**Background**

Small machine shops want one arm that loads machines, packs and screws beside their staff, without a fence. They buy it from a catalogue and set it up themselves. We need a six-axis collaborative robot arm for 10 kg. Its control box and arm cable already exist. We are a machine-building workshop and expect to sell 800 arms a year.

**Goals**

- Carry 10 kg at a working radius of 1300 mm, from the shoulder axis to the last axis.
- Base and shoulder turn at 100°/s or more, the other axes at 150°/s or more.
- The elbow turns at least 140° each way, every other axis 300°.
- Repeat a position within ±0.05 mm.
- Keys and status lights near the tool, for teaching by hand.
- Drive electronics can be changed on site with hand tools, without disturbing the gears.

**Constraints**

- Mass 45 kg at most, so that two people can lift it.
- Supply 48 V DC, 350 W in typical work. The arm cable ends in a size 3A plug with three 40 A and six signal contacts.
- Bench: four M8 bolts on a 170 mm circle. Tool face: ISO 9409-1-50-4-M6.
- Tool supply: 24 V at 1 A, with two digital inputs, two digital outputs and two analogue inputs, on an eight-pin M8 socket.
- No cable outside the arm between base and tool face.
- IP54, in rooms up to 40 °C.
- ISO 10218-1. If power fails, the loaded tool sinks 10 mm at most. A trapped person can be freed with drive power off.
- Making cost €6,500 at most, for a catalogue price near €18,000.
- Our lathes take work up to 300 mm long. Tooling has to pay for itself at 800 arms a year.

# The design

**1. What 10 kg at 1300 mm asks of each axis**

The worst case is the level, stretched arm. The payload alone gives 10 × 9.81 × 1.3 = 128 N m at the shoulder. With the arm's own weight I estimate 264 N m there and 115 N m at the elbow. The tool face can also swing out to 1175 + √(125² + 108.5²) = 1340 mm, which adds 4 N m to both. At the wrist the payload asks 10 × 9.81 × 0.166 = 16 N m.

**2. Where the 1300 mm comes from**

Shoulder, elbow and first wrist axis are parallel, 607 and 568 mm apart. The last axis lies 125 mm further out, so 607 + 568 + 125 = 1300 mm.

- A wrist with three crossing axes would leave the whole 1300 mm to the two long links, instead of 1175 mm, and would need a different drive for the forearm's roll. The offset wrist uses one drive three times.
- Moving the elbow motor to the shoulder would lighten the arm. But a belt on a 50 mm pulley radius would pull 204 / 0.05 = 4.1 kN at peak torque, and its stretch would go into the ±0.05 mm.

So each joint holds a complete drive in a T-shaped housing. The wrist swings in nearly the same plane as the upper arm, so the elbow is limited to ±160°.

**3. Gears without backlash, in three sizes**

A planetary gear with 3 arcminutes of play would let the tool move 1300 × tan 0.05° = 1.1 mm. Strain wave reducers with a built-in crossed roller bearing avoid that.

| Axes | Reducer | Motor | Rated / peak | Static load |
|---|---|---|---|---|
| J1, J2 | size 32, 120:1 | 3.8 N m, 2450 rpm | 281 / 459 N m | J2: about 268 N m |
| J3 | size 25, 100:1 | 1.8 N m, 3100 rpm | 135 / 204 N m | about 119 N m |
| J4–J6 | size 17, 100:1 | 0.5 N m, 3500 rpm | 37 / 70 N m | 16 N m, plus the wrist |

With the flexspline held, the output makes one turn in ratio + 1. The large motor gives 2450 / 121 × 6 = 121°/s and the elbow motor 3100 / 101 × 6 = 184°/s. J1 carries no weight about its axis, yet it takes J2's drive: one set of parts costs less than a fourth size.

A 19-bit ring reads each output. At 1300 mm one count is 2π × 1300 / 2¹⁹ = 0.016 mm; 17 bits would give 0.062 mm, which alone takes ±0.031 of the ±0.05 mm. A second ring reads the motor.

**4. Holding the arm when the power goes**

Each motor shaft has a spring-applied brake. The large one holds 4 × 121 = 484 N m, 1.8 times the static load and already 5% above the gear's 459 N m peak, so I go no stronger. All six coils take 46 W to open. Held at half voltage they take a quarter of that, about 12 W, which helps the 350 W.

Two stop channels cut the gate drivers and the brakes. A separate release line, fed from a battery-backed rail, opens one chosen brake while the motor rail is dead. The arm must then be supported by hand, because it falls. So the drive board has to open that brake only in short pulses, between which it grips again; their length has to be tested at full load.

**5. Leads through the middle of turning joints**

With no cable outside, every shaft is hollow and a tube fixed to the output runs through it. The harness plugs set the bores. The 48 V plug is 15.5 × 8.1 mm, 17.5 mm across its corners, and passes the 22 mm tubes of J1 and J2. The wrists' plug is 11.5 mm across its corners and passes 14 mm at the elbow and 12 mm in the wrists. Harnesses therefore come finished and tested.

Slack lies in coils that wind up and unwind: 3.75 turns under J1 and J2, 2.75 under J4 and J5. J6 passes only a 2.1 mm bus lead, in a flat coil of 3.25 turns. J3 turns less, and its twist runs out along the forearm.

**6. Seams that carry torque and hide their screws**

An outside flange with 10 mm M6 heads would take the 148 mm barrel past 168 mm. Instead a spigot enters a bored port, held by countersunk radial screws under a rubber band. At the large ports the most loaded of 20 M6 screws sees 2 × 459 / (20 × 0.0665) = 690 N. At 6.8 kN of preload and a friction of 0.2 it holds 1360 N. The forearm's root has the least reserve: 2 × 204 / (16 × 0.0365) = 699 N on an M5 screw, which at the same stress holds 1360 × 14.2 / 20.1 = 961 N.

An O-ring seals each spigot. The band's lip closes the 0.5 mm gap to the next link, and foam closes the caps and the base plate.

**7. Castings that 800 arms can pay for**

An upper arm milled from bar would start as 148 mm × 468 mm, or 22 kg of aluminium. Housings, arms, link end and base are gravity die cast in A356 instead. In the housings a sand core forms the motor room and the port, which widens behind its throat; a steel slide could not leave it. One wrist die serves 2,400 housings a year.

The wall round the large reducer is about 3 mm at the mouth. The upper arm is 468 mm long over its spigots, too long for our lathe. Both arms are milled lying and ground at both spigots on one axis.

**8. Heat, boards and service**

Each drive board stands behind its gear, under a moulded ABS cap. A gap pad leads its heat into the aluminium encoder housing: on the large joints 0.004 / (5 × 0.015 × 0.042) = 1.3 K/W. To change a board on J1 to J5, one peels off the badge, takes off the cap, unplugs the leads, slips off their grommet, then takes off the cable bracket and undoes three standoffs. Cap and bracket are each held by three screws. The grease space stays closed. The last cap carries five keys and four lamps instead. Three screws free it; the keypad and button board then lift off, and three longer standoffs hold J6's bracket.

Collisions are found from motor current. Six torque sensors would sense lighter contact, but I leave them out for cost. Beside people the arm therefore needs safety-rated limits on its speed and on the force reckoned from motor current, both set from measured contact forces, which costs cycle time.

**Making**

- Cast and milled: base, three sizes of drive housing, the elbow link end and both arms.
- Turned: output flanges, motor casings, rear flanges, encoder housings, cable tubes, motor shafts, tool flange. The output flanges of J1–J3 are steel, the wrists' aluminium.
- Moulded: caps in ABS, bands in nitrile rubber, keypad in silicone.
- Cut from sheet: brackets, base plate, badges, gaskets.
- Bought: reducers, frameless motors, brakes, encoders, bearings, seals, connectors and screws.

**Assembly**

1. Bond the magnets to the shaft. Build shaft, stator, brake and motor ring into the motor casing.
2. Slide this cartridge into the housing from its mouth, then add the reducer.
3. Add the output flange with its tube; then, from the cap side, output ring, encoder housing, board and bracket.
4. Build the forearm with J4 and the link end aside.
5. Join the links from the base outward, threading each harness and laying in its coil. Screw each port crosswise and stretch on its band.
6. Plug in the far ends with J6 at zero, close the caps, calibrate, and test at full load.

**Check against the brief**

- **Working radius:** met, 1300 mm.
- **10 kg:** to be tested. The shoulder's estimated 268 N m leaves about 5% below its rating. It accelerates on peak torque. The handbook derates a load whose centre stands more than (281 − 268) / (10 × 9.81) = 0.13 m off the centre of the tool face.
- **Speed:** met, 120°/s and 180°/s.
- **Travel:** met by the joints, ±160° at the elbow and ±360° elsewhere. On a wide bench the upper arm meets the bench before the shoulder has gone round. Limits are in software only; there are no hard stops. These limits must therefore be safety-rated, like those on speed and force; whether the existing control box can do this, with one read head and one controller in each joint, has to be worked out.
- **Repeatability:** to be tested.
- **Keys and lights:** met.
- **Electronics changed on site:** met.
- **Mass:** met, 40 kg.
- **Supply:** 48 V met. The plug is met: the bus cable has seven cores for six signal contacts, so the logic ground shares the 48 V return contact, as both rails come from one supply. 350 W is missed until the control has a limit: 7 A × 48 V = 336 W is expected on the motor rail, and logic and tool add up to 0.7 A × 48 V = 34 W, which together would make 370 W. The control therefore has to hold both rails together to 7.2 A on average, as 7.2 × 48 = 346 W; heavy cycles then run slower. By how much is still to be tested.
- **Bench and tool face:** met, with four M8 on a 170 mm circle, and four M6 on a 50 mm circle in the face of a 63 mm spigot.
- **Tool supply:** socket and signals met, as six signals and two supply contacts fill the eight pins; 1 A to be tested for heat.
- **No outside cable:** met. The life of the J6 coil is to be tested.
- **IP54 and 40 °C:** to be tested.
- **ISO 10218-1:** missed until the limits on travel, speed and force are safety-rated. The rest is to be tested, above all contact force, since there are no torque sensors.
- **Sinking 10 mm at most:** to be tested. The brakes close in about 0.02 s, in which even 1.5 g gives 3 mm; some slip follows.
- **Freeing a person:** to be tested with the control box, which has to feed the release line; the arm must be supported.
- **Cost:** not costed. Shared drives, gravity dies and sensing by motor current serve it. Before release, bought parts, castings, machining and assembly have to be priced and added up against €6,500.
- **Lathe length and tooling:** met for the lathe, as the longest turned piece, the large cable tube, is 153 mm of the 300 mm allowed; the tooling's payback is not costed. For that, the price of dies and moulds has to be set against what they save on 800 arms a year.

The model below doesn't yet contain the safety-rated limits, the brake's pulses or the limit on current. I won't release the arm before these all work.

design.py (build123d, millimetres) builds the pieces and their assembly, and ends with product, the parts list, where each made piece names the folder of its shop programs. Its other words: bodies: what moves as one, the first standing still; joins: how the copies of a body hold; joints: a tree, each at 0 in the pose drawn; couples: gears, screws, belts and cables; cables: drawn only; order: each copy with the way it comes from, and how far; show: about six seconds of the product at work; stands: false if it is held, hung or bolted down; mounted: what a wall, door or bench holds; yearly: how many are made in a year; spec: the ratings, loads, sizes and flows of such a product; drives: what moves each axis; tools: tool points with their payload. Part 1 of 4:

FILE: design.py
"""Six-axis collaborative arm for 10 kg: 1300 mm working radius, 48 V, a complete drive in each joint."""
from collections import defaultdict
from dataclasses import dataclass, replace
from functools import cache
from math import asin, atan2, cos, degrees, dist, hypot, radians, sin, sqrt, tan

from build123d import *


SHOULDER_HEIGHT = 176.5
UPPER_ARM = 607
FOREARM = 568
WRIST_OFFSET = 191  # J5 beside J1
FOREARM_OFFSET = 53  # the forearm beside J1
TOOL_LENGTH = 108.5  # J5 to the tool face
UPPER_ARM_LEAN = 39.5  # backward from upright
FOREARM_LEAN = 54.5  # forward from upright
SOCKET_ANGLE = -75  # the tool socket about J6
SEAM = 0.5  # gap between a port and the link that it carries
FIT = 0.015  # radial play of a pilot in a turned bore, off the shaft
MILLED_FIT = 0.05  # radial play in a milled bore
BOND = 0.025  # radial gap of a bonded seat
LEAD = 0.5  # lead-in chamfer

# Metric screws: pitch, clearance hole, and diameter of cap head, countersunk head and key
PITCH = {2: 0.4, 2.5: 0.45, 3: 0.5, 4: 0.7, 5: 0.8, 6: 1, 12: 1}
CLEARANCE = {2: 2.4, 2.5: 2.9, 3: 3.4, 4: 4.5, 5: 5.5, 6: 6.6, 8: 9}
CAP_HEAD = {2: 3.8, 2.5: 4.5, 3: 5.5, 4: 7, 5: 8.5, 8: 13}
SUNK_HEAD = {3: 6.72, 4: 8.96, 5: 11.2, 6: 13.44}
CAP_KEY = {2: 1.5, 2.5: 2, 3: 2.5, 4: 3, 5: 4, 8: 6}
SUNK_KEY = {3: 2, 4: 2.5, 5: 3, 6: 4}
DRILL_POINT, JIG_POINT = 140, 118


@dataclass(frozen=True)
class Port:
    """A bored neck that takes a spigot. A ring of countersunk radial screws holds it, and a rubber band hides them."""
    radius: float  # over the band
    band: float  # width of the band
    skin: float  # depth of the neck under the band
    bore: float  # radius
    depth: float
    screw: int
    length: int
    count: int
    row: float  # distance of the screws from the end of the neck
    floor: float = 4  # width of the floor on which the spigot stops
    play: float = 0.025  # of the spigot, on the radius: so little that the screws spend their preload on friction, not on closing the neck

    neck = property(lambda p: p.radius - p.skin)
    throat = property(lambda p: p.bore - p.floor)
    spigot = property(lambda p: p.bore - p.play)
    land = property(lambda p: p.bore - SEAL_STEP)  # the O-ring seals in this narrower end of the bore, and passes the screw holes untouched
    land_z = property(lambda p: SEAL_LAND - p.depth)
    tip = property(lambda p: p.land - MILLED_FIT)  # the spigot's end, which carries the O-ring
    tip_z = property(lambda p: p.land_z + 0.3)
    screw_z = property(lambda p: -p.row)
    screw_r = property(lambda p: p.neck - 0.1 - p.screw / 20)  # the head lies just under the neck's crown
    angles = property(lambda p: [360 / p.count * (k + 0.5) for k in range(p.count)])


# The friction under each ring of screws holds 1.5 times the peak torque of the drive that loads it, or more
LARGE_PORT = Port(radius=74, band=18, skin=1.5, bore=66.5, depth=21, screw=6, length=12, count=20, row=9, play=0.04)
SHOULDER_PORT = replace(LARGE_PORT, length=14)  # its screws go into the cast arm
ELBOW_PORT = Port(radius=59.5, band=12, skin=1, bore=54.5, depth=16, screw=4, length=10, count=20, row=6.2)
ARM_PORT = replace(ELBOW_PORT, radius=55.5, bore=50.5, depth=19)
WRIST_PORT = Port(radius=42.5, band=9, skin=1, bore=38.5, depth=14, screw=3, length=8, count=16, row=4.4)
FOREARM_PORT = Port(radius=42.5, band=14, skin=1, bore=36.5, depth=30, screw=5, length=12, count=16, row=7, floor=3)  # it runs on into the link end as a sleeve; its band is as wide as the heads need
PIN_D, PIN_LENGTH, PIN_Z = 3, 6, -3  # clocking pin of every spigot
PIN_PROUD, PIN_SEAT = 2, 2.98  # its seat is reamed under size
PIN_WAY, PIN_WAY_DEPTH = 3.2, 3  # the hole that takes such a pin inside a drive
NOTCH_WIDTH, NOTCH_DEPTH = 3.05, 5.5  # its notch in the port
CORD, GROOVE_WIDTH, GROOVE_DEPTH, GROOVE_LAND = 1.5, 2, 1.2, 1.5  # O-ring of every spigot
SEAL_STEP, SEAL_LAND, SEAL_LEAD = 0.5, 4.5, 30  # its land in the bore, and the angle that leads it in
SEAL_RAMP = SEAL_STEP / tan(radians(SEAL_LEAD))
LIP_ROOT, LIP_TIP, LIP_PRESS = 1.1, 0.35, 0.3  # a band's greased lip bridges the seam and presses on the next link
LIP_INSET = 1.1  # it runs so far inside that link's cast edge
BAND_STRETCH = 0.3  # on the radius; the maker moulds a band 2 to 3% under its neck, and it is drawn nearly as it sits


@dataclass(frozen=True)
class Barrel:
    """A barrel along z, with its mouth at -z and a side port toward +x; the origin lies on the port's axis."""
    mouth: float
    mouth_r: float
    belly_r: float
    rim: float  # where the barrel ends in the crown
    rim_r: float
    wall: float
    port: Port
    port_end: float
    blend: tuple  # how far the port runs out toward the rim and toward the mouth
    crown_r: float
    crown: float  # rise of the crown over the rim
    recess: float  # half the width of the rounded square in the crown
    cut: float = 0  # height of the cap's slanted edge on the axis
    slant: float = 0

    top = property(lambda s: s.rim + s.crown)

    def radius(self, z):
        low, high = (self.mouth_r - self.belly_r) / self.mouth, (self.rim_r - self.belly_r) / self.rim
        bow = (low + high) / (self.mouth + self.rim)
        return self.belly_r + (high - bow * self.rim) * z + bow * z * z


LARGE_SHELL = Barrel(mouth=78.5, mouth_r=LARGE_PORT.radius, belly_r=76, rim=106, rim_r=70.5, wall=5, port=LARGE_PORT, port_end=99,
                    blend=(12, 3.5), crown_r=57, crown=4, recess=47, cut=52, slant=26.5)
ELBOW_SHELL = Barrel(mouth=68, mouth_r=59.5, belly_r=60, rim=72, rim_r=56.5, wall=4.5, port=ARM_PORT, port_end=80,
                    blend=(8, 11), crown_r=46, crown=3.5, recess=38, cut=40, slant=24)
WRIST_SHELL = Barrel(mouth=60, mouth_r=42.5, belly_r=44, rim=75, rim_r=41.5, wall=4, port=WRIST_PORT, port_end=64.5,
                    blend=(7, 12), crown_r=33.5, crown=3, recess=27.5, cut=36, slant=20)
UPPER_ARM_OFFSET = LARGE_SHELL.port_end + SEAM + LARGE_SHELL.mouth
LINK_END_FACE = UPPER_ARM_OFFSET - ELBOW_SHELL.mouth - SEAM - FOREARM_OFFSET
LINK_END_SHELL = Barrel(mouth=LINK_END_FACE - ELBOW_PORT.band, mouth_r=ELBOW_PORT.radius, belly_r=60, rim=62, rim_r=56, wall=5,
                       port=FOREARM_PORT, port_end=77, blend=(14, 1.5), crown_r=46, crown=3.5, recess=38)
SLEEVE_FLOOR = 3.8  # behind the forearm's spigot
WRIST_PITCH = WRIST_SHELL.port_end + SEAM + WRIST_SHELL.mouth  # J4 to J6
WRIST_COLLAR = WRIST_OFFSET - FOREARM_OFFSET - WRIST_PITCH  # on the output flange of J4
MASTER_D, MASTER_DEPTH, MASTER_Z, MASTER_ANGLE = 3, 0.3, 5, 90  # a gauge seats in this dimple and in the pin's notch across the seam, and so sets a joint's zero
BLEND_SWEEP = 14  # degrees by which a port runs out round its barrel
RECESS_DEPTH, RECESS_BEVEL = 4, 3
CAP_WALL = 2.5
BADGE, BADGE_PLAY = 1, 0.4
PRY_WIDTH, PRY_DEPTH, PRY_REACH, PRY_RAMP = 8, 1, 2.5, 40  # a notch under the badge's edge, by which it is lifted
GASKET, GASKET_GAP, GASKET_WIDTH, GASKET_INSET = 3, 2, 3.2, 0.6  # closed-cell foam, squeezed by a third
WELL_R, WELL_WALL, WELL_FLOOR, WELL_DRAFT = 3.1, 1.8, 3, 1  # the cap's screws sit in wells under the badge
RIBS, RIB_TIP, RIB_DRAFT = 12, 1.1, 0.55  # each rib of a cap ends in a tongue inside the housing's rim
TONGUE_WIDTH, TONGUE_LENGTH, TONGUE_PLAY = 5, 3, 0.4

# Arm tubes: rows of (distance from the lower port, radius)
UPPER_ARM_SPAN = UPPER_ARM - LARGE_SHELL.port_end - ELBOW_SHELL.port_end
UPPER_ARM_ROWS = [(50, 67), (100, 62.5), (150, 58.5), (200, 55.5), (260, 53.5), (320, 53), (380, 54)]
FOREARM_SPAN = FOREARM - LINK_END_SHELL.port_end - WRIST_SHELL.port_end
FOREARM_ROWS = [(70, 41.5), (140, 40), (210, 39), (280, 38.5), (360, 40)]
UPPER_ARM_WALL, FOREARM_WALL = 8, 5
SPIGOT_FLOOR = 2.4  # between a radial hole and the cored bore, for the drill's point and the core's tolerance


POWER_WIRE, WRIST_WIRE, BUS_CABLE = 2.9, 2.1, 3  # 3.3 and 1.5 square millimetres in PTFE, and seven loose cores in a slack braid
TOOL_CABLE = WRIST_WIRE  # the bus through J6, which fits the wrists' grommet: four cores of 0.08 square millimetres in a springy polyester jacket for 105 C, heat-set to its coil
SIGNAL_LEAD, SENSOR_LEAD = 2, 0.8  # of brake and read head, and of the winding's thermistor


def bend(d):
    """The radius to which a lead is bent."""
    return 3 * d + 0.25


@dataclass(frozen=True)
class Deck:
    """The read head, the board and the cable bracket that a drive's encoder housing carries."""
    name: str  # of the board
    size: str  # of read head, gap pad and bracket
    posts: float  # radius of the board's standoffs
    board: float  # radius of the drive board
    way: float  # radius of the hole in board and bracket, which a harness plug passes
    leads: float  # radius at which the leads rise past the board's edge
    head: tuple  # inner and outer radius of the encoder's read head
    head_screws: float
    rings: tuple  # outer radius of the motor's and the output's encoder ring
    wells: float  # radius of the cap's screws
    pad: tuple  # radius, width and length of the gap pad under the half bridges
    motor: tuple  # the motor's connector and wire
    tube: tuple  # connector and wire of the 48 V pair in the tube, and the radius of its socket and the bus socket
    port: tuple  # connector and wire of the pair in the port, and the place of the bus socket
    side_entry: float = 0  # where the port's socket begins, if it lies flat under a low cap

    motor_socket = property(lambda d: d.leads - 2 * bend(d.motor[1]))
    port_socket = property(lambda d: d.leads - 2 * bend(d.port[1]))
    signal_sockets = property(lambda d: d.leads - 2 * bend(SIGNAL_LEAD))
    sensor_socket = property(lambda d: d.signal_sockets + 3)


LARGE_DECK = Deck("Large", "Large", posts=39.5, board=53, way=10, leads=56, head=(16.5, 31), head_screws=25, rings=(26, 20), wells=27, pad=(26, 15, 42),
                  motor=("Large motor", 2.6), tube=("Harness", POWER_WIRE, 21, 33), port=("Harness", POWER_WIRE, (27, 0)))
ELBOW_DECK = replace(LARGE_DECK, name="Elbow", board=45, leads=48, pad=(24.5, 15, 42),
                     motor=("Small motor", 2.1), tube=("Wrist harness", WRIST_WIRE, 22, 32), port=("Harness", POWER_WIRE, (33, 16)), side_entry=15)
SMALL_DECK = Deck("Small", "Small", posts=27, board=32, way=8, leads=35.5, head=(11, 20), head_screws=17, rings=(17, 13), wells=18, pad=(19, 8, 25),
                  motor=("Small motor", 1.4), tube=("Wrist harness", WRIST_WIRE, 15, 24), port=("Wrist harness", WRIST_WIRE, (15, 0)))
POST_ANGLES = (60, 180, 300)
BRAKE_ANGLES = (0, 120, 240)
CASING_ANGLES, CUP_ANGLES = (90, 210, 340), (30, 160, 265)  # uneven, so that rear flange and encoder housing fit one way only
CASING_PIN_ANGLE, STATOR_PIN_ANGLE, SET_SCREW_ANGLE = 180, 300, 180  # the set screws face the low side of the housing's rim
MOTOR_LEAD_ANGLE, BRAKE_LEAD_ANGLE, HEAD_ANGLE = 120, 210, 325
TUBE_SOCKET_ANGLE, SENSOR_SOCKET_ANGLE, PANEL_SOCKET_ANGLE = 240, 150, 88
HEAD_SCREW_ANGLES, HEAD_SWEEP = (HEAD_ANGLE - 20, HEAD_ANGLE + 20), 70
PLATE, BRACKET, BOARD, PANEL_POST = 2, 3, 1.6, 30
ARM_WIDTH, BOARD_HOLE = 9, 3.2
CUP_WALL, CUP_SKIRT, CUP_ROOF, HEAD_PILOT = 3, (1.5, 2), 4, 1  # the encoder housing; its skirt, thick and long, centres it on the rear flange
BOSS_R, BOSS, LEAD_SLOT, GAP_PAD = 3.5, 4, 10, 4.5  # the board stands on three bosses and squeezes the gap pad
TIE, TIE_HOLE = (1, 2.5), 3  # a cable tie's strap, and its two holes
CLIP, CLIP_REACH, CLIP_SCREW, CLIP_THREAD = (0.8, 5), 8.5, (2.5, 6), 5.2  # the strap of the harness's clip, and how far beside its screw the leads lie
CLIP_LIFT = CLIP[0] + BUS_CABLE / 2
STATOR_PIN, STATOR_KEY = (2, 4), 1  # a pin in the casing's wall stands so far into the stator's keyway
SET_SCREW = (2, 4)  # of the encoder rings
TUBE_FLAT = (0.4, 3)  # under the output ring's set screw, deep and wide
TUBE_PIN, TUBE_SLOT, TUBE_PRESS = (2, 4), 2.02, 0.02  # the tube is pressed into the output flange, and a pin stands in a slot of its collar
BEARING_WIDTH, TAIL_BEARING_WIDTH = 7, 4
FRONT_SINK, RETAINER, RETAINER_GROOVE = 2.5, (2, 1), (0.5, 1.1)  # the front bearing lies so deep in the casing, between two retaining rings; radial and axial size
RETAINER_GAP = 18  # degrees
SEAL_WIDTH, SEAL_SECTION, TUBE_SEAL_WIDTH, CAM_FACE = 4, 3.5, 5, 2  # the tube's seal lies flush with the face of the wave generator's cam
REAR_SPIGOT, ENCODER_ROOM, AIR_GAP = 8.5, 11, 0.6
ENCODER_RING, ENCODER_GAP, TUBE_NOSE = 4, 0.5, 3  # the nose stands out of the output flange
REDUCER_SCREWS, OUTPUT_SCREWS, WAVE_SCREWS = 12, 16, 4
BRAKE_PLAY = 0.08  # round the hub on which the brake's disc slides


@dataclass(frozen=True)
class Joint:
    """One size of drive, along the z of its shell. Names that end in _z are heights in the shell."""
    name: str
    shell: Barrel
    output: Port  # the port that its output flange enters
    deck: Deck
    reducer: tuple  # radius and length of the hat-type unit
    spline: tuple  # outer radius, pitch radius and length of its rigid spline
    race: tuple  # radius of its crossed rollers, and where their outer ring begins
    ring_screws: tuple  # radius, size, length: reducer to housing
    output_screws: tuple  # radius, size, length: output flange to rigid spline
    wave_screws: tuple  # radius, size, length: wave generator to shaft
    brake_screws: tuple  # radius, size, length
    face_seals: tuple  # bore of the O-rings in the reducer's two faces
    sink: float  # of the rigid spline in the output flange
    plate: float  # thickness of the output flange under it
    ledge: tuple  # inner radius and thickness of the housing's ledge
    casing: tuple  # radius, and thickness of its flange
    stator: tuple  # outer radius, inner radius, stack, end winding, rim
    poles: tuple  # slots and magnets
    rotor_r: float  # bore of the magnet ring
    front: tuple  # radii of the front bearing
    rear: tuple  # radii of the rear bearing
    washer: tuple  # inner radius, thickness and height of the wave washer
    rear_flange: float  # thickness
    lead_hole: tuple  # radius and size of the motor lead's way
    brake: tuple  # radius, length, and depth of the flats that drive its disc
    cup_screws: tuple  # radius, size, length: encoder housing to rear flange
    post: int  # height of the bracket's standoffs
    shaft_bore: float  # radius
    tube: tuple  # radius of its seal track, bore, shank and collar
    tube_seal: float  # outer radius
    tail: tuple  # radii of the tube's bearing

    seat = property(lambda j: j.reducer[0] + MILLED_FIT)  # the housing's bore for the reducer
    spline_z = property(lambda j: -j.shell.mouth - j.sink)
    brim_z = property(lambda j: j.spline_z + j.reducer[1])
    floor_z = property(lambda j: j.brim_z + j.casing[1])
    front_top = property(lambda j: j.floor_z - FRONT_SINK)
    front_z = property(lambda j: j.front_top - BEARING_WIDTH)
    ledge_z = property(lambda j: j.floor_z + j.ledge[1])
    stack_z = property(lambda j: j.floor_z + 1 + j.stator[3])
    rear_z = property(lambda j: j.stack_z + j.stator[2] + j.stator[3] + 1)
    brake_z = property(lambda j: j.rear_z + j.rear_flange)
    brake_top = property(lambda j: j.brake_z + j.brake[1])
    ring_z = property(lambda j: j.brake_top + ENCODER_GAP)
    tail_z = property(lambda j: j.ring_z + ENCODER_RING)  # rear end of the motor shaft
    output_ring_z = property(lambda j: j.tail_z + ENCODER_GAP)
    ceiling_z = property(lambda j: j.brake_top + ENCODER_ROOM)
    tail_bearing_z = property(lambda j: j.ceiling_z + ENCODER_GAP)
    roof_z = property(lambda j: j.ceiling_z + CUP_ROOF)
    clip_z = property(lambda j: j.brake_top - 2 if j.deck.side_entry else j.roof_z - CLIP[1] / 2)
    board_z = property(lambda j: j.roof_z + BOSS)
    bracket_z = property(lambda j: j.board_z + BOARD + j.post)
    cap_z = property(lambda j: j.bracket_z + BRACKET)
    mouth_z = property(lambda j: j.spline_z - j.plate - TUBE_NOSE)  # front end of the cable tube
    wave_web = property(lambda j: j.wave_screws[2] - 2 * j.wave_screws[1])
    nose_z = property(lambda j: j.spline_z + CAM_FACE + TUBE_SEAL_WIDTH + 0.5 + j.wave_screws[1] + j.wave_web)  # front end of the motor shaft
    brake_r = property(lambda j: j.brake[0])
    brake_bore = property(lambda j: j.rear[0] - 0.5)
    hub_r = property(lambda j: j.brake_bore - BRAKE_PLAY)  # the shaft under the brake
    flats = property(lambda j: j.hub_r - j.brake[2])
    tail_r = property(lambda j: j.brake_bore - 0.5)
    tube_key = property(lambda j: j.tube[0] + 0.3 + TUBE_PIN[0] / 2)  # radius at which the tube's pin stands
    cup_r = property(lambda j: j.casing[0] - CUP_WALL)  # inside the encoder housing


LARGE = Joint("Large", LARGE_SHELL, LARGE_PORT, LARGE_DECK, reducer=(71, 44), spline=(55, 40.6, 17), race=(59, 20),
              ring_screws=(66, 5, 40), output_screws=(50, 5, 20), wave_screws=(18.75, 4, 16), brake_screws=(32.5, 3, 25),
              face_seals=(88, 121), sink=4, plate=11, ledge=(59, 11), casing=(54, 8), stator=(50, 37.5, 25, 6, 2.5), poles=(24, 28),
              rotor_r=31, front=(22.5, 29), rear=(20, 26), washer=(22.2, 0.6, 2.4), rear_flange=12, lead_hole=(43, 8), brake=(36, 20, 0.8),
              cup_screws=(46, 3, 40), post=15, shaft_bore=15, tube=(14, 11, 13.5, 16), tube_seal=23.5, tail=(12.5, 16))
ELBOW = Joint("Elbow", ELBOW_SHELL, ELBOW_PORT, ELBOW_DECK, reducer=(55, 35), spline=(42.5, 31.8, 14), race=(45, 15),
              ring_screws=(51, 4, 35), output_screws=(38.5, 4, 12), wave_screws=(14.25, 3, 12), brake_screws=(29.5, 3, 20),
              face_seals=(67, 92), sink=9, plate=6, ledge=(47, 9), casing=(46, 7), stator=(42.5, 31.5, 17, 5, 2.2), poles=(18, 20),
              rotor_r=25.5, front=(17.5, 23.5), rear=(15, 21), washer=(17.5, 0.5, 2), rear_flange=11, lead_hole=(37, 7), brake=(33, 15, 0.8),
              cup_screws=(39, 3, 35), post=12, shaft_bore=11, tube=(10, 7, 9.5, 12.5), tube_seal=18, tail=(8.5, 11.5))
WRIST = Joint("Wrist", WRIST_SHELL, WRIST_PORT, SMALL_DECK, reducer=(40, 27), spline=(30, 21.6, 10), race=(32.5, 11),
              ring_screws=(37, 3, 30), output_screws=(27, 3, 10), wave_screws=(10.25, 2.5, 10), brake_screws=(20, 2.5, 20),
              face_seals=(46, 67), sink=4.5, plate=5, ledge=(34, 8), casing=(33.5, 7), stator=(30, 21.5, 10, 4.5, 1.8), poles=(18, 20),
              rotor_r=16.5, front=(12.5, 18.5), rear=(10, 16), washer=(13.2, 0.4, 1.6), rear_flange=11, lead_hole=(26, 5), brake=(23, 15, 0.6),
              cup_screws=(27, 3, 35), post=15, shaft_bore=8, tube=(8, 6, 7.75, 10), tube_seal=14, tail=(7.5, 10.5))

# Base
BASE_HALF, BASE_FOOT = 91, 13  # a rounded square
BASE_TOP = SHOULDER_HEIGHT - LARGE_SHELL.mouth - SEAM
BASE_NECK = BASE_TOP - LARGE_PORT.band
BASE_FLARE = [(BASE_FOOT, 1), (22, 0.68), (33, 0.4), (47, 0.16), (63, 0.04), (BASE_NECK, 0)]  # height, share of the foot's spread
BASE_ROOM = 63  # radius inside
BOLT_R, BOLT = 85, 8  # four M8 on a 170 circle
BOLT_LENGTH = 25
BOLT_RECESS = [(BASE_FOOT, 76), (BASE_NECK - 1, 74.3)]  # height, radius of its back
BOLT_RECESS_R, BOLT_RECESS_OPEN = 9.5, 32
DOWEL_R, DOWEL, DOWEL_DEPTH = 84.5, 6, 8
BASE_PLATE_R, BASE_PLATE_SEAT, BASE_PLATE_SCREWS = 77, 4.5, 72.5
BASE_GASKET, BASE_REBATE = (65.5, 69), 69.5  # radii of the plate's gasket, inside its screws, and of the room for it
PAD_X, PAD_HALF, PAD_TOP = -88.5, 21, 50  # seat of the arm connector
CONNECTOR_Z, CONNECTOR_HOLE, CONNECTOR_SCREWS = 33, 22, 15  # size 3A heavy-duty bulkhead housing
CONNECTOR_BODY, CONNECTOR_LENGTH, CONNECTOR_FLANGE = 24, 24, 4
BASE_GRIP, BASE_GRIP_Z = 12, -3  # a bung in the hole behind it grips the leads
LEVER_PIVOT, LEVER_KNEE, LEVER_HOOK, LEVER_GRIP = (7, 18), (20, 30), (13, 39), (37, 8)  # height over the connector's axis, distance from its seat

# Tool flange, ISO 9409-1-50-4-M6; z runs from its port
TOOL_FACE = WRIST_SHELL.mouth + SEAM - TOOL_LENGTH
TOOL_SPIGOT_R, TOOL_SPIGOT = 31.5, 8
TOOL_RECESS_R, TOOL_RECESS, TOOL_SCREWS_R, TOOL_THREAD, TOOL_PIN, TOOL_PIN_DEPTH = 15.75, 6, 25, 9, 6, 7
TOOL_FLOOR = -34
TOOL_LINE_Z, TOOL_LINE = -17.5, (0.6, 0.3)  # a fine groove round its side, wide and deep
TOOL_SOCKET_Z, TOOL_SOCKET_SEAT, TOOL_SOCKET_WELL = -26.5, 39.5, 15
TOOL_SOCKET_THREAD, TOOL_SOCKET_LENGTH = 12, 12  # the plug on the socket's lead passes this thread
TOOL_BOARD_R, TOOL_BOARD_SCREWS, TOOL_BOARD_ANGLES, TOOL_SPACER = 32, 27, (90, 180, 270), 3
TOOL_BOARD_NOTCH = (19, 14)  # where it begins, and its width
TOOL_BOARD_Z = TOOL_FLOOR + TOOL_SPACER
TOOL_LEAD_AT, TOOL_BUS_AT = (-6, -20), (16, 16)  # the backs of the board's two side sockets
TOOL_TIE_AT, TOOL_TIE_SPAN = (0, TOOL_BUS_AT[1]), 5  # where the lead from J6 is tied down

# Button panel in the last cap
PANEL_Z = WRIST.cap_z + PANEL_POST + BOARD  # top of the button board
PANEL_ROOM = 4
PANEL_TOP = PANEL_Z + PANEL_ROOM + CAP_WALL
KEYPAD_BEAD = 0.6  # the cap squeezes the keypad's rim by this
KEYPAD_R, KEY_WINDOW, CENTRE_KEY, RING_KEY, KEY_ANGLES = 19.5, 16, 5, (10, 15.3), (0, 90, 180, 270)
MEMBRANE, KEY_WEB, KEY_RIB = 0.8, 2, 1  # ribs stand on the board between the keys, so that each key moves alone
SWITCH_R, PLUNGER_Z = 12.5, 2.3  # the plungers end 0.2 clear of their 3 N switches
PEG_R, PEG_ANGLES, PEG_HOLE = KEYPAD_R - 1, (0, 180), 1.8  # two pegs locate the keypad in its board
LAMP_R, LAMP_ANGLES, LAMP_D, LAMP_LENS = 27, (45, 135, 225, 315), 3, (3.6, 7.4)
PANEL_GROOVES, PANEL_GROOVE = (18, LAMP_R), (1.2, 0.5)  # round the keys and through the lamps; wide and deep

SIDE_ARC, CORNER_ARC = 2.9, 0.5  # radii of every rounded square, in half widths
UP = (Align.CENTER, Align.CENTER, Align.MIN)
DOWN = (Align.CENTER, Align.CENTER, Align.MAX)


# Sketches and features that several pieces share

def polar(r, angle):
    return r * cos(radians(angle)), r * sin(radians(angle))


def evenly(count, start=0):
    return [start + 360 / count * k for k in range(count)]


def around(r, angles, z=0, down=False):
    """Places on a circle; their z points up, or down."""
    return [Location(Plane((*polar(r, a), z), x_dir=(*polar(1, a), 0), z_dir=(0, 0, -1 if down else 1))) for a in angles]


def radial(r, angles, z):
    """Places on a circle; their z points outward."""
    return [Location(Plane((*polar(r, a), z), x_dir=(0, 0, 1), z_dir=(*polar(1, a), 0))) for a in angles]


def chamfered(corners):
    """A closed outline (r, z); a third number is the chamfer of that corner."""
    points = []
    for k, (r, z, *size) in enumerate(corners):
        if not size:
            points.append((r, z))
            continue
        for other in (corners[k - 1], corners[(k + 1) % len(corners)]):
            share = size[0] / hypot(other[0] - r, other[1] - z)
            points.append((r + (other[0] - r) * share, z + (other[1] - z) * share))
    return points


def half_section(corners):
    with BuildSketch(Plane.XZ) as section:
        with BuildLine():
            Polyline(chamfered(corners), close=True)
        make_face()
    return section.sketch


def turned(corners):
    with BuildPart() as part:
        revolve(half_section(corners), Axis.Z)
    return part.part


def ring_section(inner, outer, low, high, edge=0):
    size = (edge,) if edge else ()
    return half_section([(inner, low, *size), (outer, low, *size), (outer, high, *size), (inner, high, *size)])


def drill_tip(d, angle=DRILL_POINT):
    return d / 2 / tan(radians(angle / 2))


def drilled_depth(d, depth):
    return depth + 1.6 * PITCH[d]


@cache
def tapped_hole(d, depth):
    """A blind thread below z = 0, with the drilled end beyond it."""
    core, end = (d - PITCH[d]) / 2, drilled_depth(d, depth)
    return turned([(0, 0.5), (d / 2, 0.5), (d / 2, -depth), (core, -depth), (core, -end), (0, -end - drill_tip(2 * core))])


@cache
def pin_hole(d, depth):
    """A reamed blind hole below z = 0."""
    core = round(d) / 2 - 0.1
    return turned([(0, 0.5), (d / 2, 0.5), (d / 2, -depth), (core, -depth), (core, -depth - 0.6), (0, -depth - 0.6 - drill_tip(2 * core))])


@cache
def drilled_hole(d, depth):
    """A plain blind hole below z = 0, drilled in a jig."""
    return turned([(0, 0.5), (d / 2, 0.5), (d / 2, -depth), (0, -depth - drill_tip(d, JIG_POINT))])


@cache
def sunk_hole(d, depth):
    """A countersunk clearance hole; the screw's head ends on z = 0."""
    head, bore = SUNK_HEAD[d] / 2, CLEARANCE[d] / 2
    return turned([(0, 1), (head + 1, 1), (bore, bore - head), (bore, -depth), (0, -depth)])


def rounded_square_corner(half):
    """The centre of a corner arc lies this far out along x and y."""
    far, reach = (SIDE_ARC - 1) * half, (SIDE_ARC - CORNER_ARC) * half
    return (sqrt(2 * reach ** 2 - far ** 2) - far) / 2


def rounded_square_arcs(half):
    """Start, middle and end of its eight arcs, and their radius."""
    c, small = rounded_square_corner(half), CORNER_ARC * half
    lean = atan2(c, c + (SIDE_ARC - 1) * half)
    x, y, tip = c + small * cos(lean), c + small * sin(lean), c + small * sqrt(0.5)
    quarter = [([(x, -y), (half, 0), (x, y)], SIDE_ARC * half), ([(x, y), (tip, tip), (y, x)], small)]
    return [([tuple(Vector(p).rotate(Axis.Z, a))[:2] for p in points], r) for a in evenly(4) for points, r in quarter]


def rounded_square(half, z=0):
    with BuildSketch(Plane.XY.offset(z)) as sketch:
        with BuildLine():
            for points, _ in rounded_square_arcs(half):
                ThreePointArc(points)
        make_face()
    return sketch.sketch


def rounded_square_reach(half, angle):
    """Distance of its outline from the centre."""
    angle = radians(abs((angle + 45) % 90 - 45))
    (x, y), c = rounded_square_arcs(half)[0][0][2], rounded_square_corner(half)
    (cx, cy), r = ((half - SIDE_ARC * half, 0), SIDE_ARC * half) if angle < atan2(y, x) else ((c, c), CORNER_ARC * half)
    along = cx * cos(angle) + cy * sin(angle)
    return along + sqrt(r * r - cx * cx - cy * cy + along * along)


def barrel_section(shell, low, high, inset=0, below=(), above=()):
    """The barrel's curve between two heights, closed to the axis through the corners below and above it."""
    start, end = (shell.radius(low) - inset, low), (shell.radius(high) - inset, high)
    handle = (2 * (shell.radius((low + high) / 2) - inset) - (start[0] + end[0]) / 2, (low + high) / 2)
    with BuildSketch(Plane.XZ) as section:
        with BuildLine():
            Bezier(start, handle, end)
            Polyline(end, *above, (0, above[-1][1] if above else high), (0, below[0][1] if below else low), *below, start)
        make_face()
    return section.sketch


@cache
def port_blend(shell):
    """The saddle by which the side port flows into the barrel."""
    r, start, rings = shell.port.radius, shell.port_end - shell.port.band, [[] for _ in range(8)]
    for angle in evenly(36, 180):
        c, s = polar(1, angle)
        y, z = r * c, r * s
        run = (shell.blend[0] + shell.blend[1]) / 2 + (shell.blend[0] - shell.blend[1]) / 2 * s
        height = z + (run + 6 * c * c) * s
        turn = asin(r / shell.belly_r * c * (1 - 0.06 * s * s)) + radians(BLEND_SWEEP) * c * (1 - r / shell.belly_r) ** 0.15
        skin = shell.radius(height) - 0.25
        landing = Vector(skin * cos(turn), skin * sin(turn), height)
        knee = Vector((skin - y * sin(turn)) / cos(turn), y, z)
        for k, ring in enumerate(rings[:-1]):
            t = 1 - (1 - k / 6) ** 1.2
            ring.append(Vector(start, y, z) * (1 - t) ** 2 + knee * 2 * t * (1 - t) + landing * t * t)
        rings[-1].append(Vector(0, 0.8 * landing.Y, height))
    wires = [Wire(Edge.make_spline(ring, periodic=True, parameters=list(range(37)))) for ring in rings]
    return Solid(Shell([Face(wires[0]), Face(wires[-1]), *Shell.make_loft(wires[:-1]).faces(), *Shell.make_loft(wires[-2:], ruled=True).faces()]))


def port_place(shell):
    """The end face of a shell's side port: z points out of it, x to the pin's notch."""
    return Location(Plane((shell.port_end, 0, 0), x_dir=(0, 0, 1), z_dir=(1, 0, 0)))


def cut_plane(shell, lift=0):
    """The slanted joint between housing and cap; x rises toward the port."""
    c, s = polar(1, shell.slant)
    return Plane((0, 0, shell.cut), x_dir=(c, 0, s), z_dir=(-s, 0, c)).offset(lift)


@cache
def port_neck(port):
    return turned([(0, -port.band - 1), (port.neck, -port.band - 1), (port.neck, 0), (0, 0)])


def bore_outline(port):
    """The lower end of a port's bore, with the O-ring's land."""
    return [(port.bore, port.land_z + SEAL_RAMP), (port.land, port.land_z), (port.land, -port.depth)]


@cache
def port_cuts(port):
    """What is machined out of a neck: bore, countersinks and the pin's notch."""
    with BuildPart() as cuts:
        revolve(half_section([(0, 1), (port.bore + LEAD + 1, 1), (port.bore, -LEAD), *bore_outline(port), (0, -port.depth)]), Axis.Z)
        with Locations(radial(port.screw_r, port.angles, port.screw_z)):
            add(sunk_hole(port.screw, port.screw_r - port.bore + 1))
        with Locations((port.neck, 0, 0)):
            Box(2 * (port.neck - port.throat), NOTCH_WIDTH, 2 * NOTCH_DEPTH)
    return cuts.part


def port_room(shell, stock=0):
    """The cored way through a side port, below its end face."""
    port, wide = shell.port, shell.port.radius - shell.wall
    end, floor = stock + 1, -port.depth - 4
    mouth = [(port.land - stock, end), (port.land - stock, stock - port.depth, 1.2), (port.throat, stock - port.depth)] if stock else [(port.throat, end)]
    return turned([(0, end), *mouth, (port.throat, floor), (wide, floor - 2 * (wide - port.throat)), (wide, -shell.port_end), (0, -shell.port_end)])


def spigot_outline(port):
    """A spigot's outside, from its tip up past the O-ring's groove."""
    low, floor = GROOVE_LAND - port.depth, port.land - GROOVE_DEPTH
    return [(port.tip, -port.depth, LEAD), (port.tip, low), (floor, low), (floor, low + GROOVE_WIDTH), (port.tip, low + GROOVE_WIDTH),
            (port.tip, port.tip_z), (port.spigot, port.tip_z + SEAL_RAMP)]


def spigot_thread(port):
    """Depth of the radial threads below the spigot's face."""
    return round(port.spigot - port.screw_r + port.length + 1.6 * PITCH[port.screw], 1)


def spigot_holes(port):
    """Radial threads and the pin's seat."""
    return [place * tapped_hole(port.screw, spigot_thread(port)) for place in radial(port.spigot, port.angles, port.screw_z)] + [
        radial(port.spigot, [0], PIN_Z)[0] * pin_hole(PIN_SEAT, PIN_LENGTH - PIN_PROUD)]


def recess(half, z):
    """The bevelled rounded square in a crown."""
    return Solid.make_loft([rounded_square(half - RECESS_BEVEL, z - RECESS_DEPTH).wire(), rounded_square(half + RECESS_BEVEL / RECESS_DEPTH, z + 1).wire()], ruled=True)


# Castings

@cache
def base_body():
    flare = []
    for z, share in BASE_FLARE:
        reach = [LARGE_PORT.radius + share * (rounded_square_reach(BASE_HALF - 1, a) - LARGE_PORT.radius) for a in evenly(48)]
        flare.append(Wire(Edge.make_spline([(*polar(r, a), z) for r, a in zip(reach, evenly(48))], periodic=True, parameters=list(range(49)))))
    with BuildPart() as base:
        loft([rounded_square(BASE_HALF + 0.25), rounded_square(BASE_HALF - 0.25, BASE_FOOT)], ruled=True)
        add(Solid.make_loft(flare))
        for angle in evenly(4, 45):
            add(bolt_recess().rotate(Axis.Z, angle), mode=Mode.SUBTRACT)
    return base.part


def bolt_recess():
    levels = []
    for z, back in BOLT_RECESS:
        c, s = polar(1, BOLT_RECESS_OPEN)
        x, y, run = back + BOLT_RECESS_R * (1 - s), BOLT_RECESS_R * c, 32
        with BuildSketch(Plane.XY.offset(z)) as level:
            with BuildLine():
                ThreePointArc((x, -y), (back, 0), (x, y))
                Polyline((x, y), (x + run * c, y + run * s), (x + run * c, -y - run * s), (x, -y))
            make_face()
        levels.append(level.sketch.wire())
    return Solid.make_loft(levels, ruled=True)


def connector_pad(stock=0):
    lean = 0.02 * (PAD_TOP - BASE_FOOT)
    def level(z, inset, face):
        return Wire.make_polygon([(face, inset - PAD_HALF, z), (-BASE_ROOM + 6, inset - PAD_HALF, z), (-BASE_ROOM + 6, PAD_HALF - inset, z), (face, PAD_HALF - inset, z)])
    return Solid.make_loft([level(BASE_FOOT - 1, 0, PAD_X - stock), level(PAD_TOP, lean, PAD_X - 0.72 * stock)], ruled=True)


def base_room_outline():
    floor = BASE_TOP - LARGE_PORT.depth
    return [(BASE_ROOM + 2, BASE_PLATE_SEAT), (BASE_ROOM, floor - 14), (LARGE_PORT.throat, floor - 5), (LARGE_PORT.throat - 0.2, floor + 1)]


BASE_PORT = Pos(0, 0, BASE_TOP)
CONNECTOR_SEAT = Location(Plane((PAD_X, 0, CONNECTOR_Z), x_dir=(0, 0, 1), z_dir=(-1, 0, 0)))
CONNECTOR_HOLES = [CONNECTOR_SEAT * Pos(0, y, 0) for y in (-CONNECTOR_SCREWS, CONNECTOR_SCREWS)]
SMALL_THREAD = 7  # depth of the blind M3 threads


def make_base():
    with BuildPart() as base:
        add(base_body())
        add(connector_pad())
        with Locations((PAD_X, 0, BASE_FOOT)):  # the seat is milled down to the foot
            Box(5, 4 * PAD_HALF, PAD_TOP, align=(Align.MAX, Align.CENTER, Align.MIN), mode=Mode.SUBTRACT)
        add(BASE_PORT * port_neck(LARGE_PORT))
        room = base_room_outline()
        revolve(half_section([(0, 0), (BASE_PLATE_R + 0.5, 0), (BASE_PLATE_R + 0.5, BASE_PLATE_SEAT), *room, (0, room[-1][1])]), Axis.Z, mode=Mode.SUBTRACT)
        Cylinder(BASE_REBATE, BASE_PLATE_SEAT + GASKET_GAP, align=UP, mode=Mode.SUBTRACT)
        add(BASE_PORT * port_cuts(LARGE_PORT), mode=Mode.SUBTRACT)
        with Locations(around(BOLT_R, evenly(4, 45))):
            Cylinder(CLEARANCE[BOLT] / 2, BASE_FOOT, align=UP, mode=Mode.SUBTRACT)
        with Locations(around(DOWEL_R, (90, 270), down=True)):
            add(pin_hole(DOWEL, DOWEL_DEPTH), mode=Mode.SUBTRACT)
        with Locations(around(BASE_PLATE_SCREWS, evenly(4), BASE_PLATE_SEAT, down=True), CONNECTOR_HOLES):
            add(tapped_hole(3, SMALL_THREAD), mode=Mode.SUBTRACT)
        with Locations(CONNECTOR_SEAT):
            Cylinder(CONNECTOR_HOLE / 2, -PAD_X - BASE_ROOM + 5, align=DOWN, mode=Mode.SUBTRACT)
    return base.part


def housing_room(joint, stock=0):
    """Inside a housing: the reducer's seat, the ledge, and the room for the motor, which opens into the port."""
    shell, seat, ledge = joint.shell, joint.seat - stock, joint.ledge[0] - stock
    fillet_corner = [(seat, joint.floor_z - 2 * stock), (seat - stock, joint.floor_z - stock)] if stock else [(seat, joint.floor_z)]
    below = [(seat, -shell.mouth - stock - 1), *fillet_corner, (ledge, joint.floor_z - stock), (ledge, joint.ledge_z),
             (shell.radius(joint.ledge_z) - shell.wall - 1.2, joint.ledge_z)]
    with BuildPart() as room:
        add(port_place(shell) * port_room(shell, stock))
        with Locations((0, 0, joint.ledge_z + 1)):  # the wall round the reducer runs on across the port
            Cylinder(shell.belly_r - 0.5, shell.mouth + joint.ledge_z + 1, align=DOWN, mode=Mode.SUBTRACT)
        revolve(barrel_section(shell, joint.ledge_z + 2, shell.rim, shell.wall, below), Axis.Z)
    return room.part


def casing_pin(joint, down=False):
    """Where a pin clocks the motor casing on the housing's ledge."""
    return around(joint.ring_screws[0], [CASING_PIN_ANGLE], joint.floor_z, down)[0]


def master_dimple(shell):
    return radial(shell.radius(MASTER_Z - shell.mouth), [MASTER_ANGLE], MASTER_Z - shell.mouth)[0]


def housing(joint):
    shell = joint.shell
    with BuildPart() as part:
        revolve(barrel_section(shell, -shell.mouth, shell.rim), Axis.Z)
        add(port_blend(shell))
        add(port_place(shell) * port_neck(shell.port))
        split(bisect_by=cut_plane(shell), keep=Keep.BOTTOM)
        add(housing_room(joint), mode=Mode.SUBTRACT)
        revolve(half_section([(0, -shell.mouth), (joint.seat + LEAD, -shell.mouth), (joint.seat - 0.5, LEAD + 0.5 - shell.mouth), (0, LEAD + 0.5 - shell.mouth)]), Axis.Z, mode=Mode.SUBTRACT)
        add(port_place(shell) * port_cuts(shell.port), mode=Mode.SUBTRACT)
        with Locations(around(joint.ring_screws[0], evenly(REDUCER_SCREWS, 15), joint.floor_z)):
            Cylinder(joint.ring_screws[1] / 2, joint.ledge[1] + 1, align=UP, mode=Mode.SUBTRACT)
        with Locations(casing_pin(joint, down=True)):
            add(drilled_hole(PIN_WAY, PIN_WAY_DEPTH), mode=Mode.SUBTRACT)
        with Locations(master_dimple(shell)):
            add(drilled_hole(MASTER_D, MASTER_DEPTH), mode=Mode.SUBTRACT)
    return part.part


def make_large_housing():
    return housing(LARGE)


def make_elbow_housing():
    return housing(ELBOW)


def make_wrist_housing():
    return housing(WRIST)


LINK_END_PORT = Location(Plane((0, 0, -LINK_END_FACE), x_dir=(-1, 0, 0), z_dir=(0, 0, -1)))


@cache
def link_end_body():
    shell = LINK_END_SHELL
    with BuildPart() as body:
        revolve(barrel_section(shell, -shell.mouth, shell.rim, above=[(shell.crown_r, shell.top)]), Axis.Z)
        fillet(body.edges().filter_by(GeomType.CIRCLE).filter_by_position(Axis.Z, shell.rim - 0.1, shell.rim + 0.1), 4)
        add(port_blend(shell))
        add(recess(shell.recess, shell.top), mode=Mode.SUBTRACT)
    return body.part


def link_end_room(stock=0):
    shell, port = LINK_END_SHELL, ELBOW_PORT
    floor, end, ceiling = port.depth - LINK_END_FACE, -LINK_END_FACE - stock - 1, shell.top - RECESS_DEPTH - 4
    mouth = [(port.land - stock, end), (port.land - stock, floor - 2 * stock), (port.land - 2 * stock, floor - stock), (port.throat, floor - stock)] if stock else [(port.throat, end)]
    with BuildPart() as room:
        revolve(barrel_section(shell, floor + 12, ceiling - 3, shell.wall, [*mouth, (port.throat, floor + 4)], [(shell.rim_r - shell.wall - 3, ceiling)]), Axis.Z)
        with Locations(port_place(shell)):  # the sleeve round the forearm's spigot
            Cylinder(shell.port.neck, shell.port.depth + SLEEVE_FLOOR, align=DOWN, mode=Mode.SUBTRACT)
        add(port_place(shell) * port_room(shell, stock))
    return room.part


def make_elbow_link_end():
    ports = [(port_place(LINK_END_SHELL), FOREARM_PORT), (LINK_END_PORT, ELBOW_PORT)]
    with BuildPart() as part:
        add(link_end_body())
        for place, port in ports:
            add(place * port_neck(port))
        add(link_end_room(), mode=Mode.SUBTRACT)
        for place, port in ports:
            add(place * port_cuts(port), mode=Mode.SUBTRACT)
    return part.part


@dataclass(frozen=True)
class Arm:
    """A flared tube along z with a spigot at each end; z = 0 is the face of the lower port."""
    span: float
    rows: list
    wall: float
    lower: Port
    upper: Port

    ends = property(lambda a: [(Location(), a.lower), (Pos(0, 0, a.span) * Rot(180, 0, 0), a.upper)])


UPPER_ARM_TUBE = Arm(UPPER_ARM_SPAN, UPPER_ARM_ROWS, UPPER_ARM_WALL, SHOULDER_PORT, ARM_PORT)
FOREARM_TUBE = Arm(FOREARM_SPAN, FOREARM_ROWS, FOREARM_WALL, FOREARM_PORT, WRIST_PORT)


def spigot_bore(port):
    """Leaves the radial threads blind, so that none passes the O-ring by."""
    return round(port.spigot - drilled_depth(port.screw, spigot_thread(port)) - SPIGOT_FLOOR)


def arm_solid(arm, lower, upper, inset=0, margin=SEAM):
    """The flare, or the room in it, closed at each end through corners that are given in that end's port."""
    curve = [(arm.lower.radius - inset - margin / 10 * bool(inset), margin), *((r - inset, z) for z, r in arm.rows), (arm.upper.radius - inset, arm.span - margin)]
    lower, upper = chamfered([(0, lower[0][1]), *lower, curve[0]])[:-1], chamfered([(0, upper[0][1]), *upper, (curve[-1][0], margin)])[:-1]
    with BuildPart() as solid:
        with BuildSketch(Plane.XZ):
            with BuildLine():
                Spline(curve)
                Polyline(curve[-1], *((r, arm.span - z) for r, z in reversed(upper)), *lower, curve[0])
            make_face()
        revolve(axis=Axis.Z)
    return solid.part


def arm_room(arm, past=1):
    return arm_solid(arm, *([(spigot_bore(port), -port.depth - past), (spigot_bore(port), 4)] for _, port in arm.ends), inset=arm.wall, margin=22)


def arm_tube(arm):
    with BuildPart() as part:
        add(arm_solid(arm, *([*spigot_outline(port), (port.spigot, SEAM)] for _, port in arm.ends)))
        add(arm_room(arm), mode=Mode.SUBTRACT)
        for end, port in arm.ends:
            add([end * hole for hole in spigot_holes(port)], mode=Mode.SUBTRACT)
    return part.part


def make_upper_arm():
    return arm_tube(UPPER_ARM_TUBE)


def make_forearm():
    return arm_tube(FOREARM_TUBE)


# Mouldings

def well_cone(r, low, high):
    return turned([(0, low), (r, low), (r + (high - low) * tan(radians(WELL_DRAFT)), high), (0, high)])

@cache
def cap_ribs(shell):
    """Pairs of a rib, before it is trimmed to the cap, and its tongue. The tongues centre the cap and bear a push from the side."""
    pairs, lean, rise = [], tan(radians(RIB_DRAFT)), 100
    for angle in evenly(RIBS, 180 / RIBS):
        rim = shell.cut + polar(shell.belly_r - shell.wall, angle)[0] * tan(radians(shell.slant))
        outer, tip, root = shell.radius(rim) - shell.wall - TONGUE_PLAY, rim - TONGUE_LENGTH, rim + 3 * GASKET_GAP
        def level(z):
            x, y = outer - TONGUE_WIDTH - lean * (z - tip), RIB_TIP / 2 + lean * (z - tip)
            return Wire.make_polygon([(x, -y, z), (shell.belly_r, -y, z), (shell.belly_r, y, z), (x, y, z)])
        rib = Solid.make_loft([level(tip), level(tip + rise)], ruled=True).rotate(Axis.Z, angle)
        pairs.append((rib, rib & turned([(0, tip), (outer - 1, tip), (outer, rim - 1), (outer + lean * (root - rim + 1), root), (0, root)])))
    return pairs


def pry_notch(shell, wall=0):
    """A ramp that leads under the badge's edge, or the wall round it."""
    edge, floor, rise = shell.recess - RECESS_BEVEL - BADGE_PLAY, shell.top - RECESS_DEPTH - PRY_DEPTH - wall, RECESS_DEPTH + PRY_DEPTH + 1
    def level(z):
        inner, outer, half = edge - PRY_REACH - wall - 0.05 * z, edge + 1 + wall / 3 + z / tan(radians(PRY_RAMP)), PRY_WIDTH / 2 + wall + 0.05 * z
        return Wire.make_polygon([(inner, -half, floor + z), (outer, -half, floor + z), (outer, half, floor + z), (inner, half, floor + z)])
    return Solid.make_loft([level(0), level(rise)], ruled=True)


def cap_outside(joint):
    """A cap before it is hollowed and cut on its slant."""
    shell, seat = joint.shell, joint.cap_z
    with BuildPart() as cap:
        revolve(barrel_section(shell, 0, shell.rim, above=[(shell.crown_r, shell.top)]), Axis.Z)
        fillet(cap.edges().filter_by(GeomType.CIRCLE).filter_by_position(Axis.Z, shell.rim - 0.1, shell.rim + 0.1), 1.5)
        add(recess(shell.recess, shell.top), mode=Mode.SUBTRACT)
        add(pry_notch(shell), mode=Mode.SUBTRACT)
        with Locations(around(joint.deck.wells, POST_ANGLES)):
            add(well_cone(WELL_R, seat + WELL_FLOOR, shell.top), mode=Mode.SUBTRACT)
        with Locations(around(joint.deck.wells, POST_ANGLES, seat)):
            Cylinder(CLEARANCE[3] / 2, WELL_FLOOR, align=UP, mode=Mode.SUBTRACT)
    return cap.part


def cap_room(joint):
    shell, ceiling = joint.shell, joint.shell.top - CAP_WALL
    with BuildPart() as room:
        revolve(barrel_section(shell, -1, shell.rim - CAP_WALL + 0.5, CAP_WALL, above=[(shell.crown_r - 0.3, ceiling)]), Axis.Z)
        add(recess(shell.recess + CAP_WALL / 2, ceiling), mode=Mode.SUBTRACT)
        add(pry_notch(shell, CAP_WALL), mode=Mode.SUBTRACT)
        with Locations(around(joint.deck.wells, POST_ANGLES)):
            add(well_cone(WELL_R + WELL_WALL, joint.cap_z, ceiling), mode=Mode.SUBTRACT)
        add([rib for rib, _ in cap_ribs(shell)], mode=Mode.SUBTRACT)
    return room.part


def cap(shell, outside, room):
    with BuildPart() as part:
        add(outside)
        add(room, mode=Mode.SUBTRACT)
        split(bisect_by=cut_plane(shell, GASKET_GAP), keep=Keep.TOP)
        add([tongue for _, tongue in cap_ribs(shell)])
    return part.part


def make_large_cap():
    return cap(LARGE_SHELL, cap_outside(LARGE), cap_room(LARGE))


def make_elbow_cap():
    return cap(ELBOW_SHELL, cap_outside(ELBOW), cap_room(ELBOW))


def make_wrist_cap():
    return cap(WRIST_SHELL, cap_outside(WRIST), cap_room(WRIST))


def button_cap_outside():
    shell, rim = WRIST_SHELL, PANEL_TOP - WRIST_SHELL.crown + 1
    with BuildPart() as part:
        revolve(barrel_section(shell, 0, rim, above=[(shell.crown_r, PANEL_TOP)]), Axis.Z)
        fillet(part.edges().filter_by(GeomType.CIRCLE).filter_by_position(Axis.Z, rim - 0.1, rim + 0.1), 1.5)
        width, depth = PANEL_GROOVE
        for r in PANEL_GROOVES:
            revolve(half_section([(r - width / 2, PANEL_TOP), (r - width / 4, PANEL_TOP - depth), (r + width / 4, PANEL_TOP - depth), (r + width / 2, PANEL_TOP)]), Axis.Z, mode=Mode.SUBTRACT)
        with Locations((0, 0, PANEL_TOP)):  # window of the keys
            Cylinder(KEY_WINDOW, CAP_WALL, align=DOWN, mode=Mode.SUBTRACT)
        with Locations(around(LAMP_R, LAMP_ANGLES, PANEL_TOP)):
            Cylinder(LAMP_D / 2, CAP_WALL, align=DOWN, mode=Mode.SUBTRACT)
        with Locations(around(SMALL_DECK.posts, POST_ANGLES)):
            add(turned([(0, PANEL_Z), (1.7, PANEL_Z), (1.75, PANEL_Z + 3), (WELL_R, PANEL_Z + 3), (WELL_R + 0.1, PANEL_TOP), (0, PANEL_TOP)]), mode=Mode.SUBTRACT)
    return part.part


def button_cap_room():
    shell, ceiling = WRIST_SHELL, PANEL_TOP - CAP_WALL
    with BuildPart() as room:
        revolve(barrel_section(shell, -1, ceiling - shell.crown + 1.5, CAP_WALL, above=[(shell.crown_r - 0.3, ceiling)]), Axis.Z)
        with Locations(around(SMALL_DECK.posts, POST_ANGLES)):
            add(turned([(0, PANEL_Z), (3.7, PANEL_Z), (4.7, ceiling), (0, ceiling)]), mode=Mode.SUBTRACT)
        add([rib for rib, _ in cap_ribs(shell)], mode=Mode.SUBTRACT)
    return room.part


def make_button_cap():
    return cap(WRIST_SHELL, button_cap_outside(), button_cap_room())


def keypad_room():
    """Under the membrane: a room for each key, in which a plunger hangs over its switch."""
    height, rib, foot = PANEL_ROOM - MEMBRANE, CENTRE_KEY + KEY_WEB + KEY_RIB / 2, KEY_RIB - 0.15
    with BuildPart() as room:
        revolve(half_section([(0, 0), (KEYPAD_R - 2, 0), (KEYPAD_R - 2.2, height), (0, height)]), Axis.Z)
        revolve(half_section([(rib - foot / 2, 0), (rib + foot / 2, 0), (rib + KEY_RIB / 2, height), (rib - KEY_RIB / 2, height)]), Axis.Z, mode=Mode.SUBTRACT)
        with BuildSketch(*(Plane(place) for place in radial(rib, evenly(4, 45), 0))):
            Polygon((0, -foot / 2), (height, -KEY_RIB / 2), (height, KEY_RIB / 2), (0, foot / 2), align=None)
        extrude(amount=KEYPAD_R, mode=Mode.SUBTRACT)
        with Locations((0, 0, PLUNGER_Z), *around(SWITCH_R, KEY_ANGLES, PLUNGER_Z)):
            Cylinder(1.5, PANEL_ROOM, align=UP, mode=Mode.SUBTRACT)
    return room.part


def keypad_outside():
    with BuildPart() as pad:
        revolve(half_section([(0, 0), (KEYPAD_R, 0), (KEYPAD_R, PANEL_ROOM + KEYPAD_BEAD, 0.4), (KEYPAD_R - 1.6, PANEL_ROOM + KEYPAD_BEAD), (KEYPAD_R - 2.2, PANEL_ROOM), (0, PANEL_ROOM)]), Axis.Z)
        with BuildSketch(Plane.XY.offset(PANEL_ROOM)) as keys:
            Circle(RING_KEY[1])
            Circle(RING_KEY[0], mode=Mode.SUBTRACT)
            for angle in (45, 135):
                Rectangle(2 * KEYPAD_R, KEY_RIB + 2 * KEY_WEB, rotation=angle, mode=Mode.SUBTRACT)
            fillet(keys.vertices(), 1)
            Circle(CENTRE_KEY)
        extrude(amount=CAP_WALL + 0.5)
        with Locations(around(PEG_R, PEG_ANGLES)):
            Cylinder(PEG_HOLE / 2 - 0.05, BOARD, align=DOWN)
    return pad.part


def make_keypad():
    with BuildPart() as pad:
        add(keypad_outside())
        add(keypad_room(), mode=Mode.SUBTRACT)
    return pad.part


def band_outline(port):
    inner, tip, middle = port.neck - BAND_STRETCH, SEAM + LIP_PRESS, port.radius - LIP_INSET
    return [(inner, -port.band), (port.radius, -port.band, 0.4), (port.radius, 0), (inner + LIP_ROOT, 0), (middle + LIP_TIP / 2, tip), (middle - LIP_TIP / 2, tip), (inner, 0)]


def make_large_band():
    return turned(band_outline(LARGE_PORT))


def make_elbow_band():
    return turned(band_outline(ELBOW_PORT))


def make_arm_band():
    return turned(band_outline(ARM_PORT))


def make_forearm_band():
    return turned(band_outline(FOREARM_PORT))


def make_wrist_band():
    return turned(band_outline(WRIST_PORT))


# Turned pieces

def output_flange_outline(joint, collar=0):
    """z runs from the face of the port that the flange enters."""
    port, seat, top = joint.output, SEAM + collar - joint.sink, SEAM + collar + 1
    heads, hole = joint.output_screws[0] + CAP_HEAD[joint.output_screws[1]] / 2 + 0.5, joint.tube[0] - 0.5
    sleeve = [(port.spigot, SEAM), (port.radius, SEAM, 0.2), (port.radius, collar - port.band), (port.neck, collar - port.band), (port.neck, collar), (port.spigot, collar)] if collar else []
    return [(heads, -port.depth, LEAD), *spigot_outline(port), *sleeve, (port.spigot, top, LEAD), (joint.spline[0] + FIT, top, LEAD),
            (joint.spline[0] + FIT, seat), (hole, seat, 0.3), (hole, seat - joint.plate), (heads, seat - joint.plate)]


def output_pin(joint, z):
    """Where a pin clocks the output flange on the rigid spline, between two screws."""
    return around(joint.output_screws[0], [180 / OUTPUT_SCREWS], z)[0]


def tube_pin(joint, z):
    return around(joint.tube_key, [SET_SCREW_ANGLE], z)[0]


def output_flange(joint, collar=0):
    with BuildPart() as part:
        revolve(half_section(output_flange_outline(joint, collar)), Axis.Z)
        with Locations(around(joint.output_screws[0], evenly(OUTPUT_SCREWS), SEAM + collar - joint.sink)):
            Cylinder(CLEARANCE[joint.output_screws[1]] / 2, joint.plate, align=DOWN, mode=Mode.SUBTRACT)
        with Locations(output_pin(joint, SEAM + collar - joint.sink)):
            Cylinder(PIN_SEAT / 2, joint.plate, align=DOWN, mode=Mode.SUBTRACT)
        with Locations(tube_pin(joint, SEAM + collar - joint.sink)):
            Cylinder((TUBE_PIN[0] - PIN_D + PIN_SEAT) / 2, joint.plate, align=DOWN, mode=Mode.SUBTRACT)
        add(spigot_holes(joint.output), mode=Mode.SUBTRACT)
    return part.part


def make_large_output_flange():
    return output_flange(LARGE)


def make_elbow_output_flange():
    return output_flange(ELBOW)


def make_wrist_output_flange():
    return output_flange(WRIST)


def make_collared_output_flange():
    return output_flange(WRIST, WRIST_COLLAR)


TIGHT = 0.005  # radial oversize of a k5 bearing seat
TUBE_COLLAR, TUBE_TRACK, TUBE_RAMP = 1.2, 6, 20  # where collar and seal track end, and the angle that leads the seal on


def cable_tube_outline(joint, stock=0, journal_stock=0):
    """The stocks are what the lathe leaves on the nose and seal track, and on the journal, for grinding."""
    (track, inner, shank, rim), journal = joint.tube, joint.tail[0] + TIGHT + journal_stock
    nose, collar, end = track - 0.5 + TUBE_PRESS + stock, joint.spline_z + TUBE_COLLAR, joint.tail_bearing_z + TAIL_BEARING_WIDTH + LEAD
    ramp = joint.spline_z + TUBE_TRACK + (track - shank) / tan(radians(TUBE_RAMP))
    return [(inner, joint.mouth_z, 0.3), (nose, joint.mouth_z, 0.3 + stock), (nose, joint.spline_z), (rim, joint.spline_z), (rim, collar), (track + stock, collar),
            (track + stock, joint.spline_z + TUBE_TRACK - stock / tan(radians(TUBE_RAMP))), (shank, ramp), (shank, joint.output_ring_z), (journal, joint.output_ring_z),
            (journal, end, 0.4 + journal_stock), (inner, end, LEAD)]


def cable_tube(joint):
    """It carries the output's angle back to the encoder ring."""
    with BuildPart() as part:
        revolve(half_section(cable_tube_outline(joint)), Axis.Z)
        with Locations(radial(joint.tube_key - TUBE_PIN[0] / 2 - 0.1, [SET_SCREW_ANGLE], joint.spline_z + TUBE_COLLAR / 2)):
            Box(TUBE_COLLAR, TUBE_SLOT, 2 * TUBE_PIN[0], align=UP, mode=Mode.SUBTRACT)
        with Locations(Pos(0, 0, joint.output_ring_z) * set_screw_place(joint.tail[0] - TUBE_FLAT[0])):
            Box(TUBE_FLAT[1], 2 * joint.tail[0], 1, align=UP, mode=Mode.SUBTRACT)
    return part.part


def make_large_cable_tube():
    return cable_tube(LARGE)


def make_elbow_cable_tube():
    return cable_tube(ELBOW)


def make_wrist_cable_tube():
    return cable_tube(WRIST)


def casing_outline(joint):
    shaft, bearing, stator = joint.front[0], joint.front[1] + FIT, joint.stator[0] + BOND
    pilot, flange = joint.race[0] - 1 - FIT, joint.reducer[0] - 0.1  # the reducer's brim centres it
    seat, end, hub = joint.front_z, joint.rear_z + REAR_SPIGOT, min(joint.front[1] + 3, joint.spline[1] - 1.6)
    lip, room = seat - 2.5, joint.stator[0] - joint.stator[4] + 0.5
    nose, groove, land = lip - SEAL_WIDTH, joint.front[1] + RETAINER_GROOVE[0], joint.front_top + RETAINER_GROOVE[1]
    return [(shaft + SEAL_SECTION, nose, LEAD), (hub, nose, LEAD), (hub, joint.brim_z - 1.5),
            (pilot, joint.brim_z - 1.5, 0.3), (pilot, joint.brim_z), (flange, joint.brim_z, 0.3), (flange, joint.floor_z, LEAD), (joint.casing[0], joint.floor_z), (joint.casing[0], end, 0.3),
            (stator, end, LEAD), (stator, joint.stack_z), (room, joint.stack_z), (room, joint.floor_z), (bearing, joint.floor_z, 0.3),
            (bearing, land), (groove, land), (groove, joint.front_top), (bearing, joint.front_top), (bearing, seat),
            (shaft + SEAL_SECTION - 0.6, seat), (shaft + SEAL_SECTION - 0.6, lip), (shaft + SEAL_SECTION, lip)]
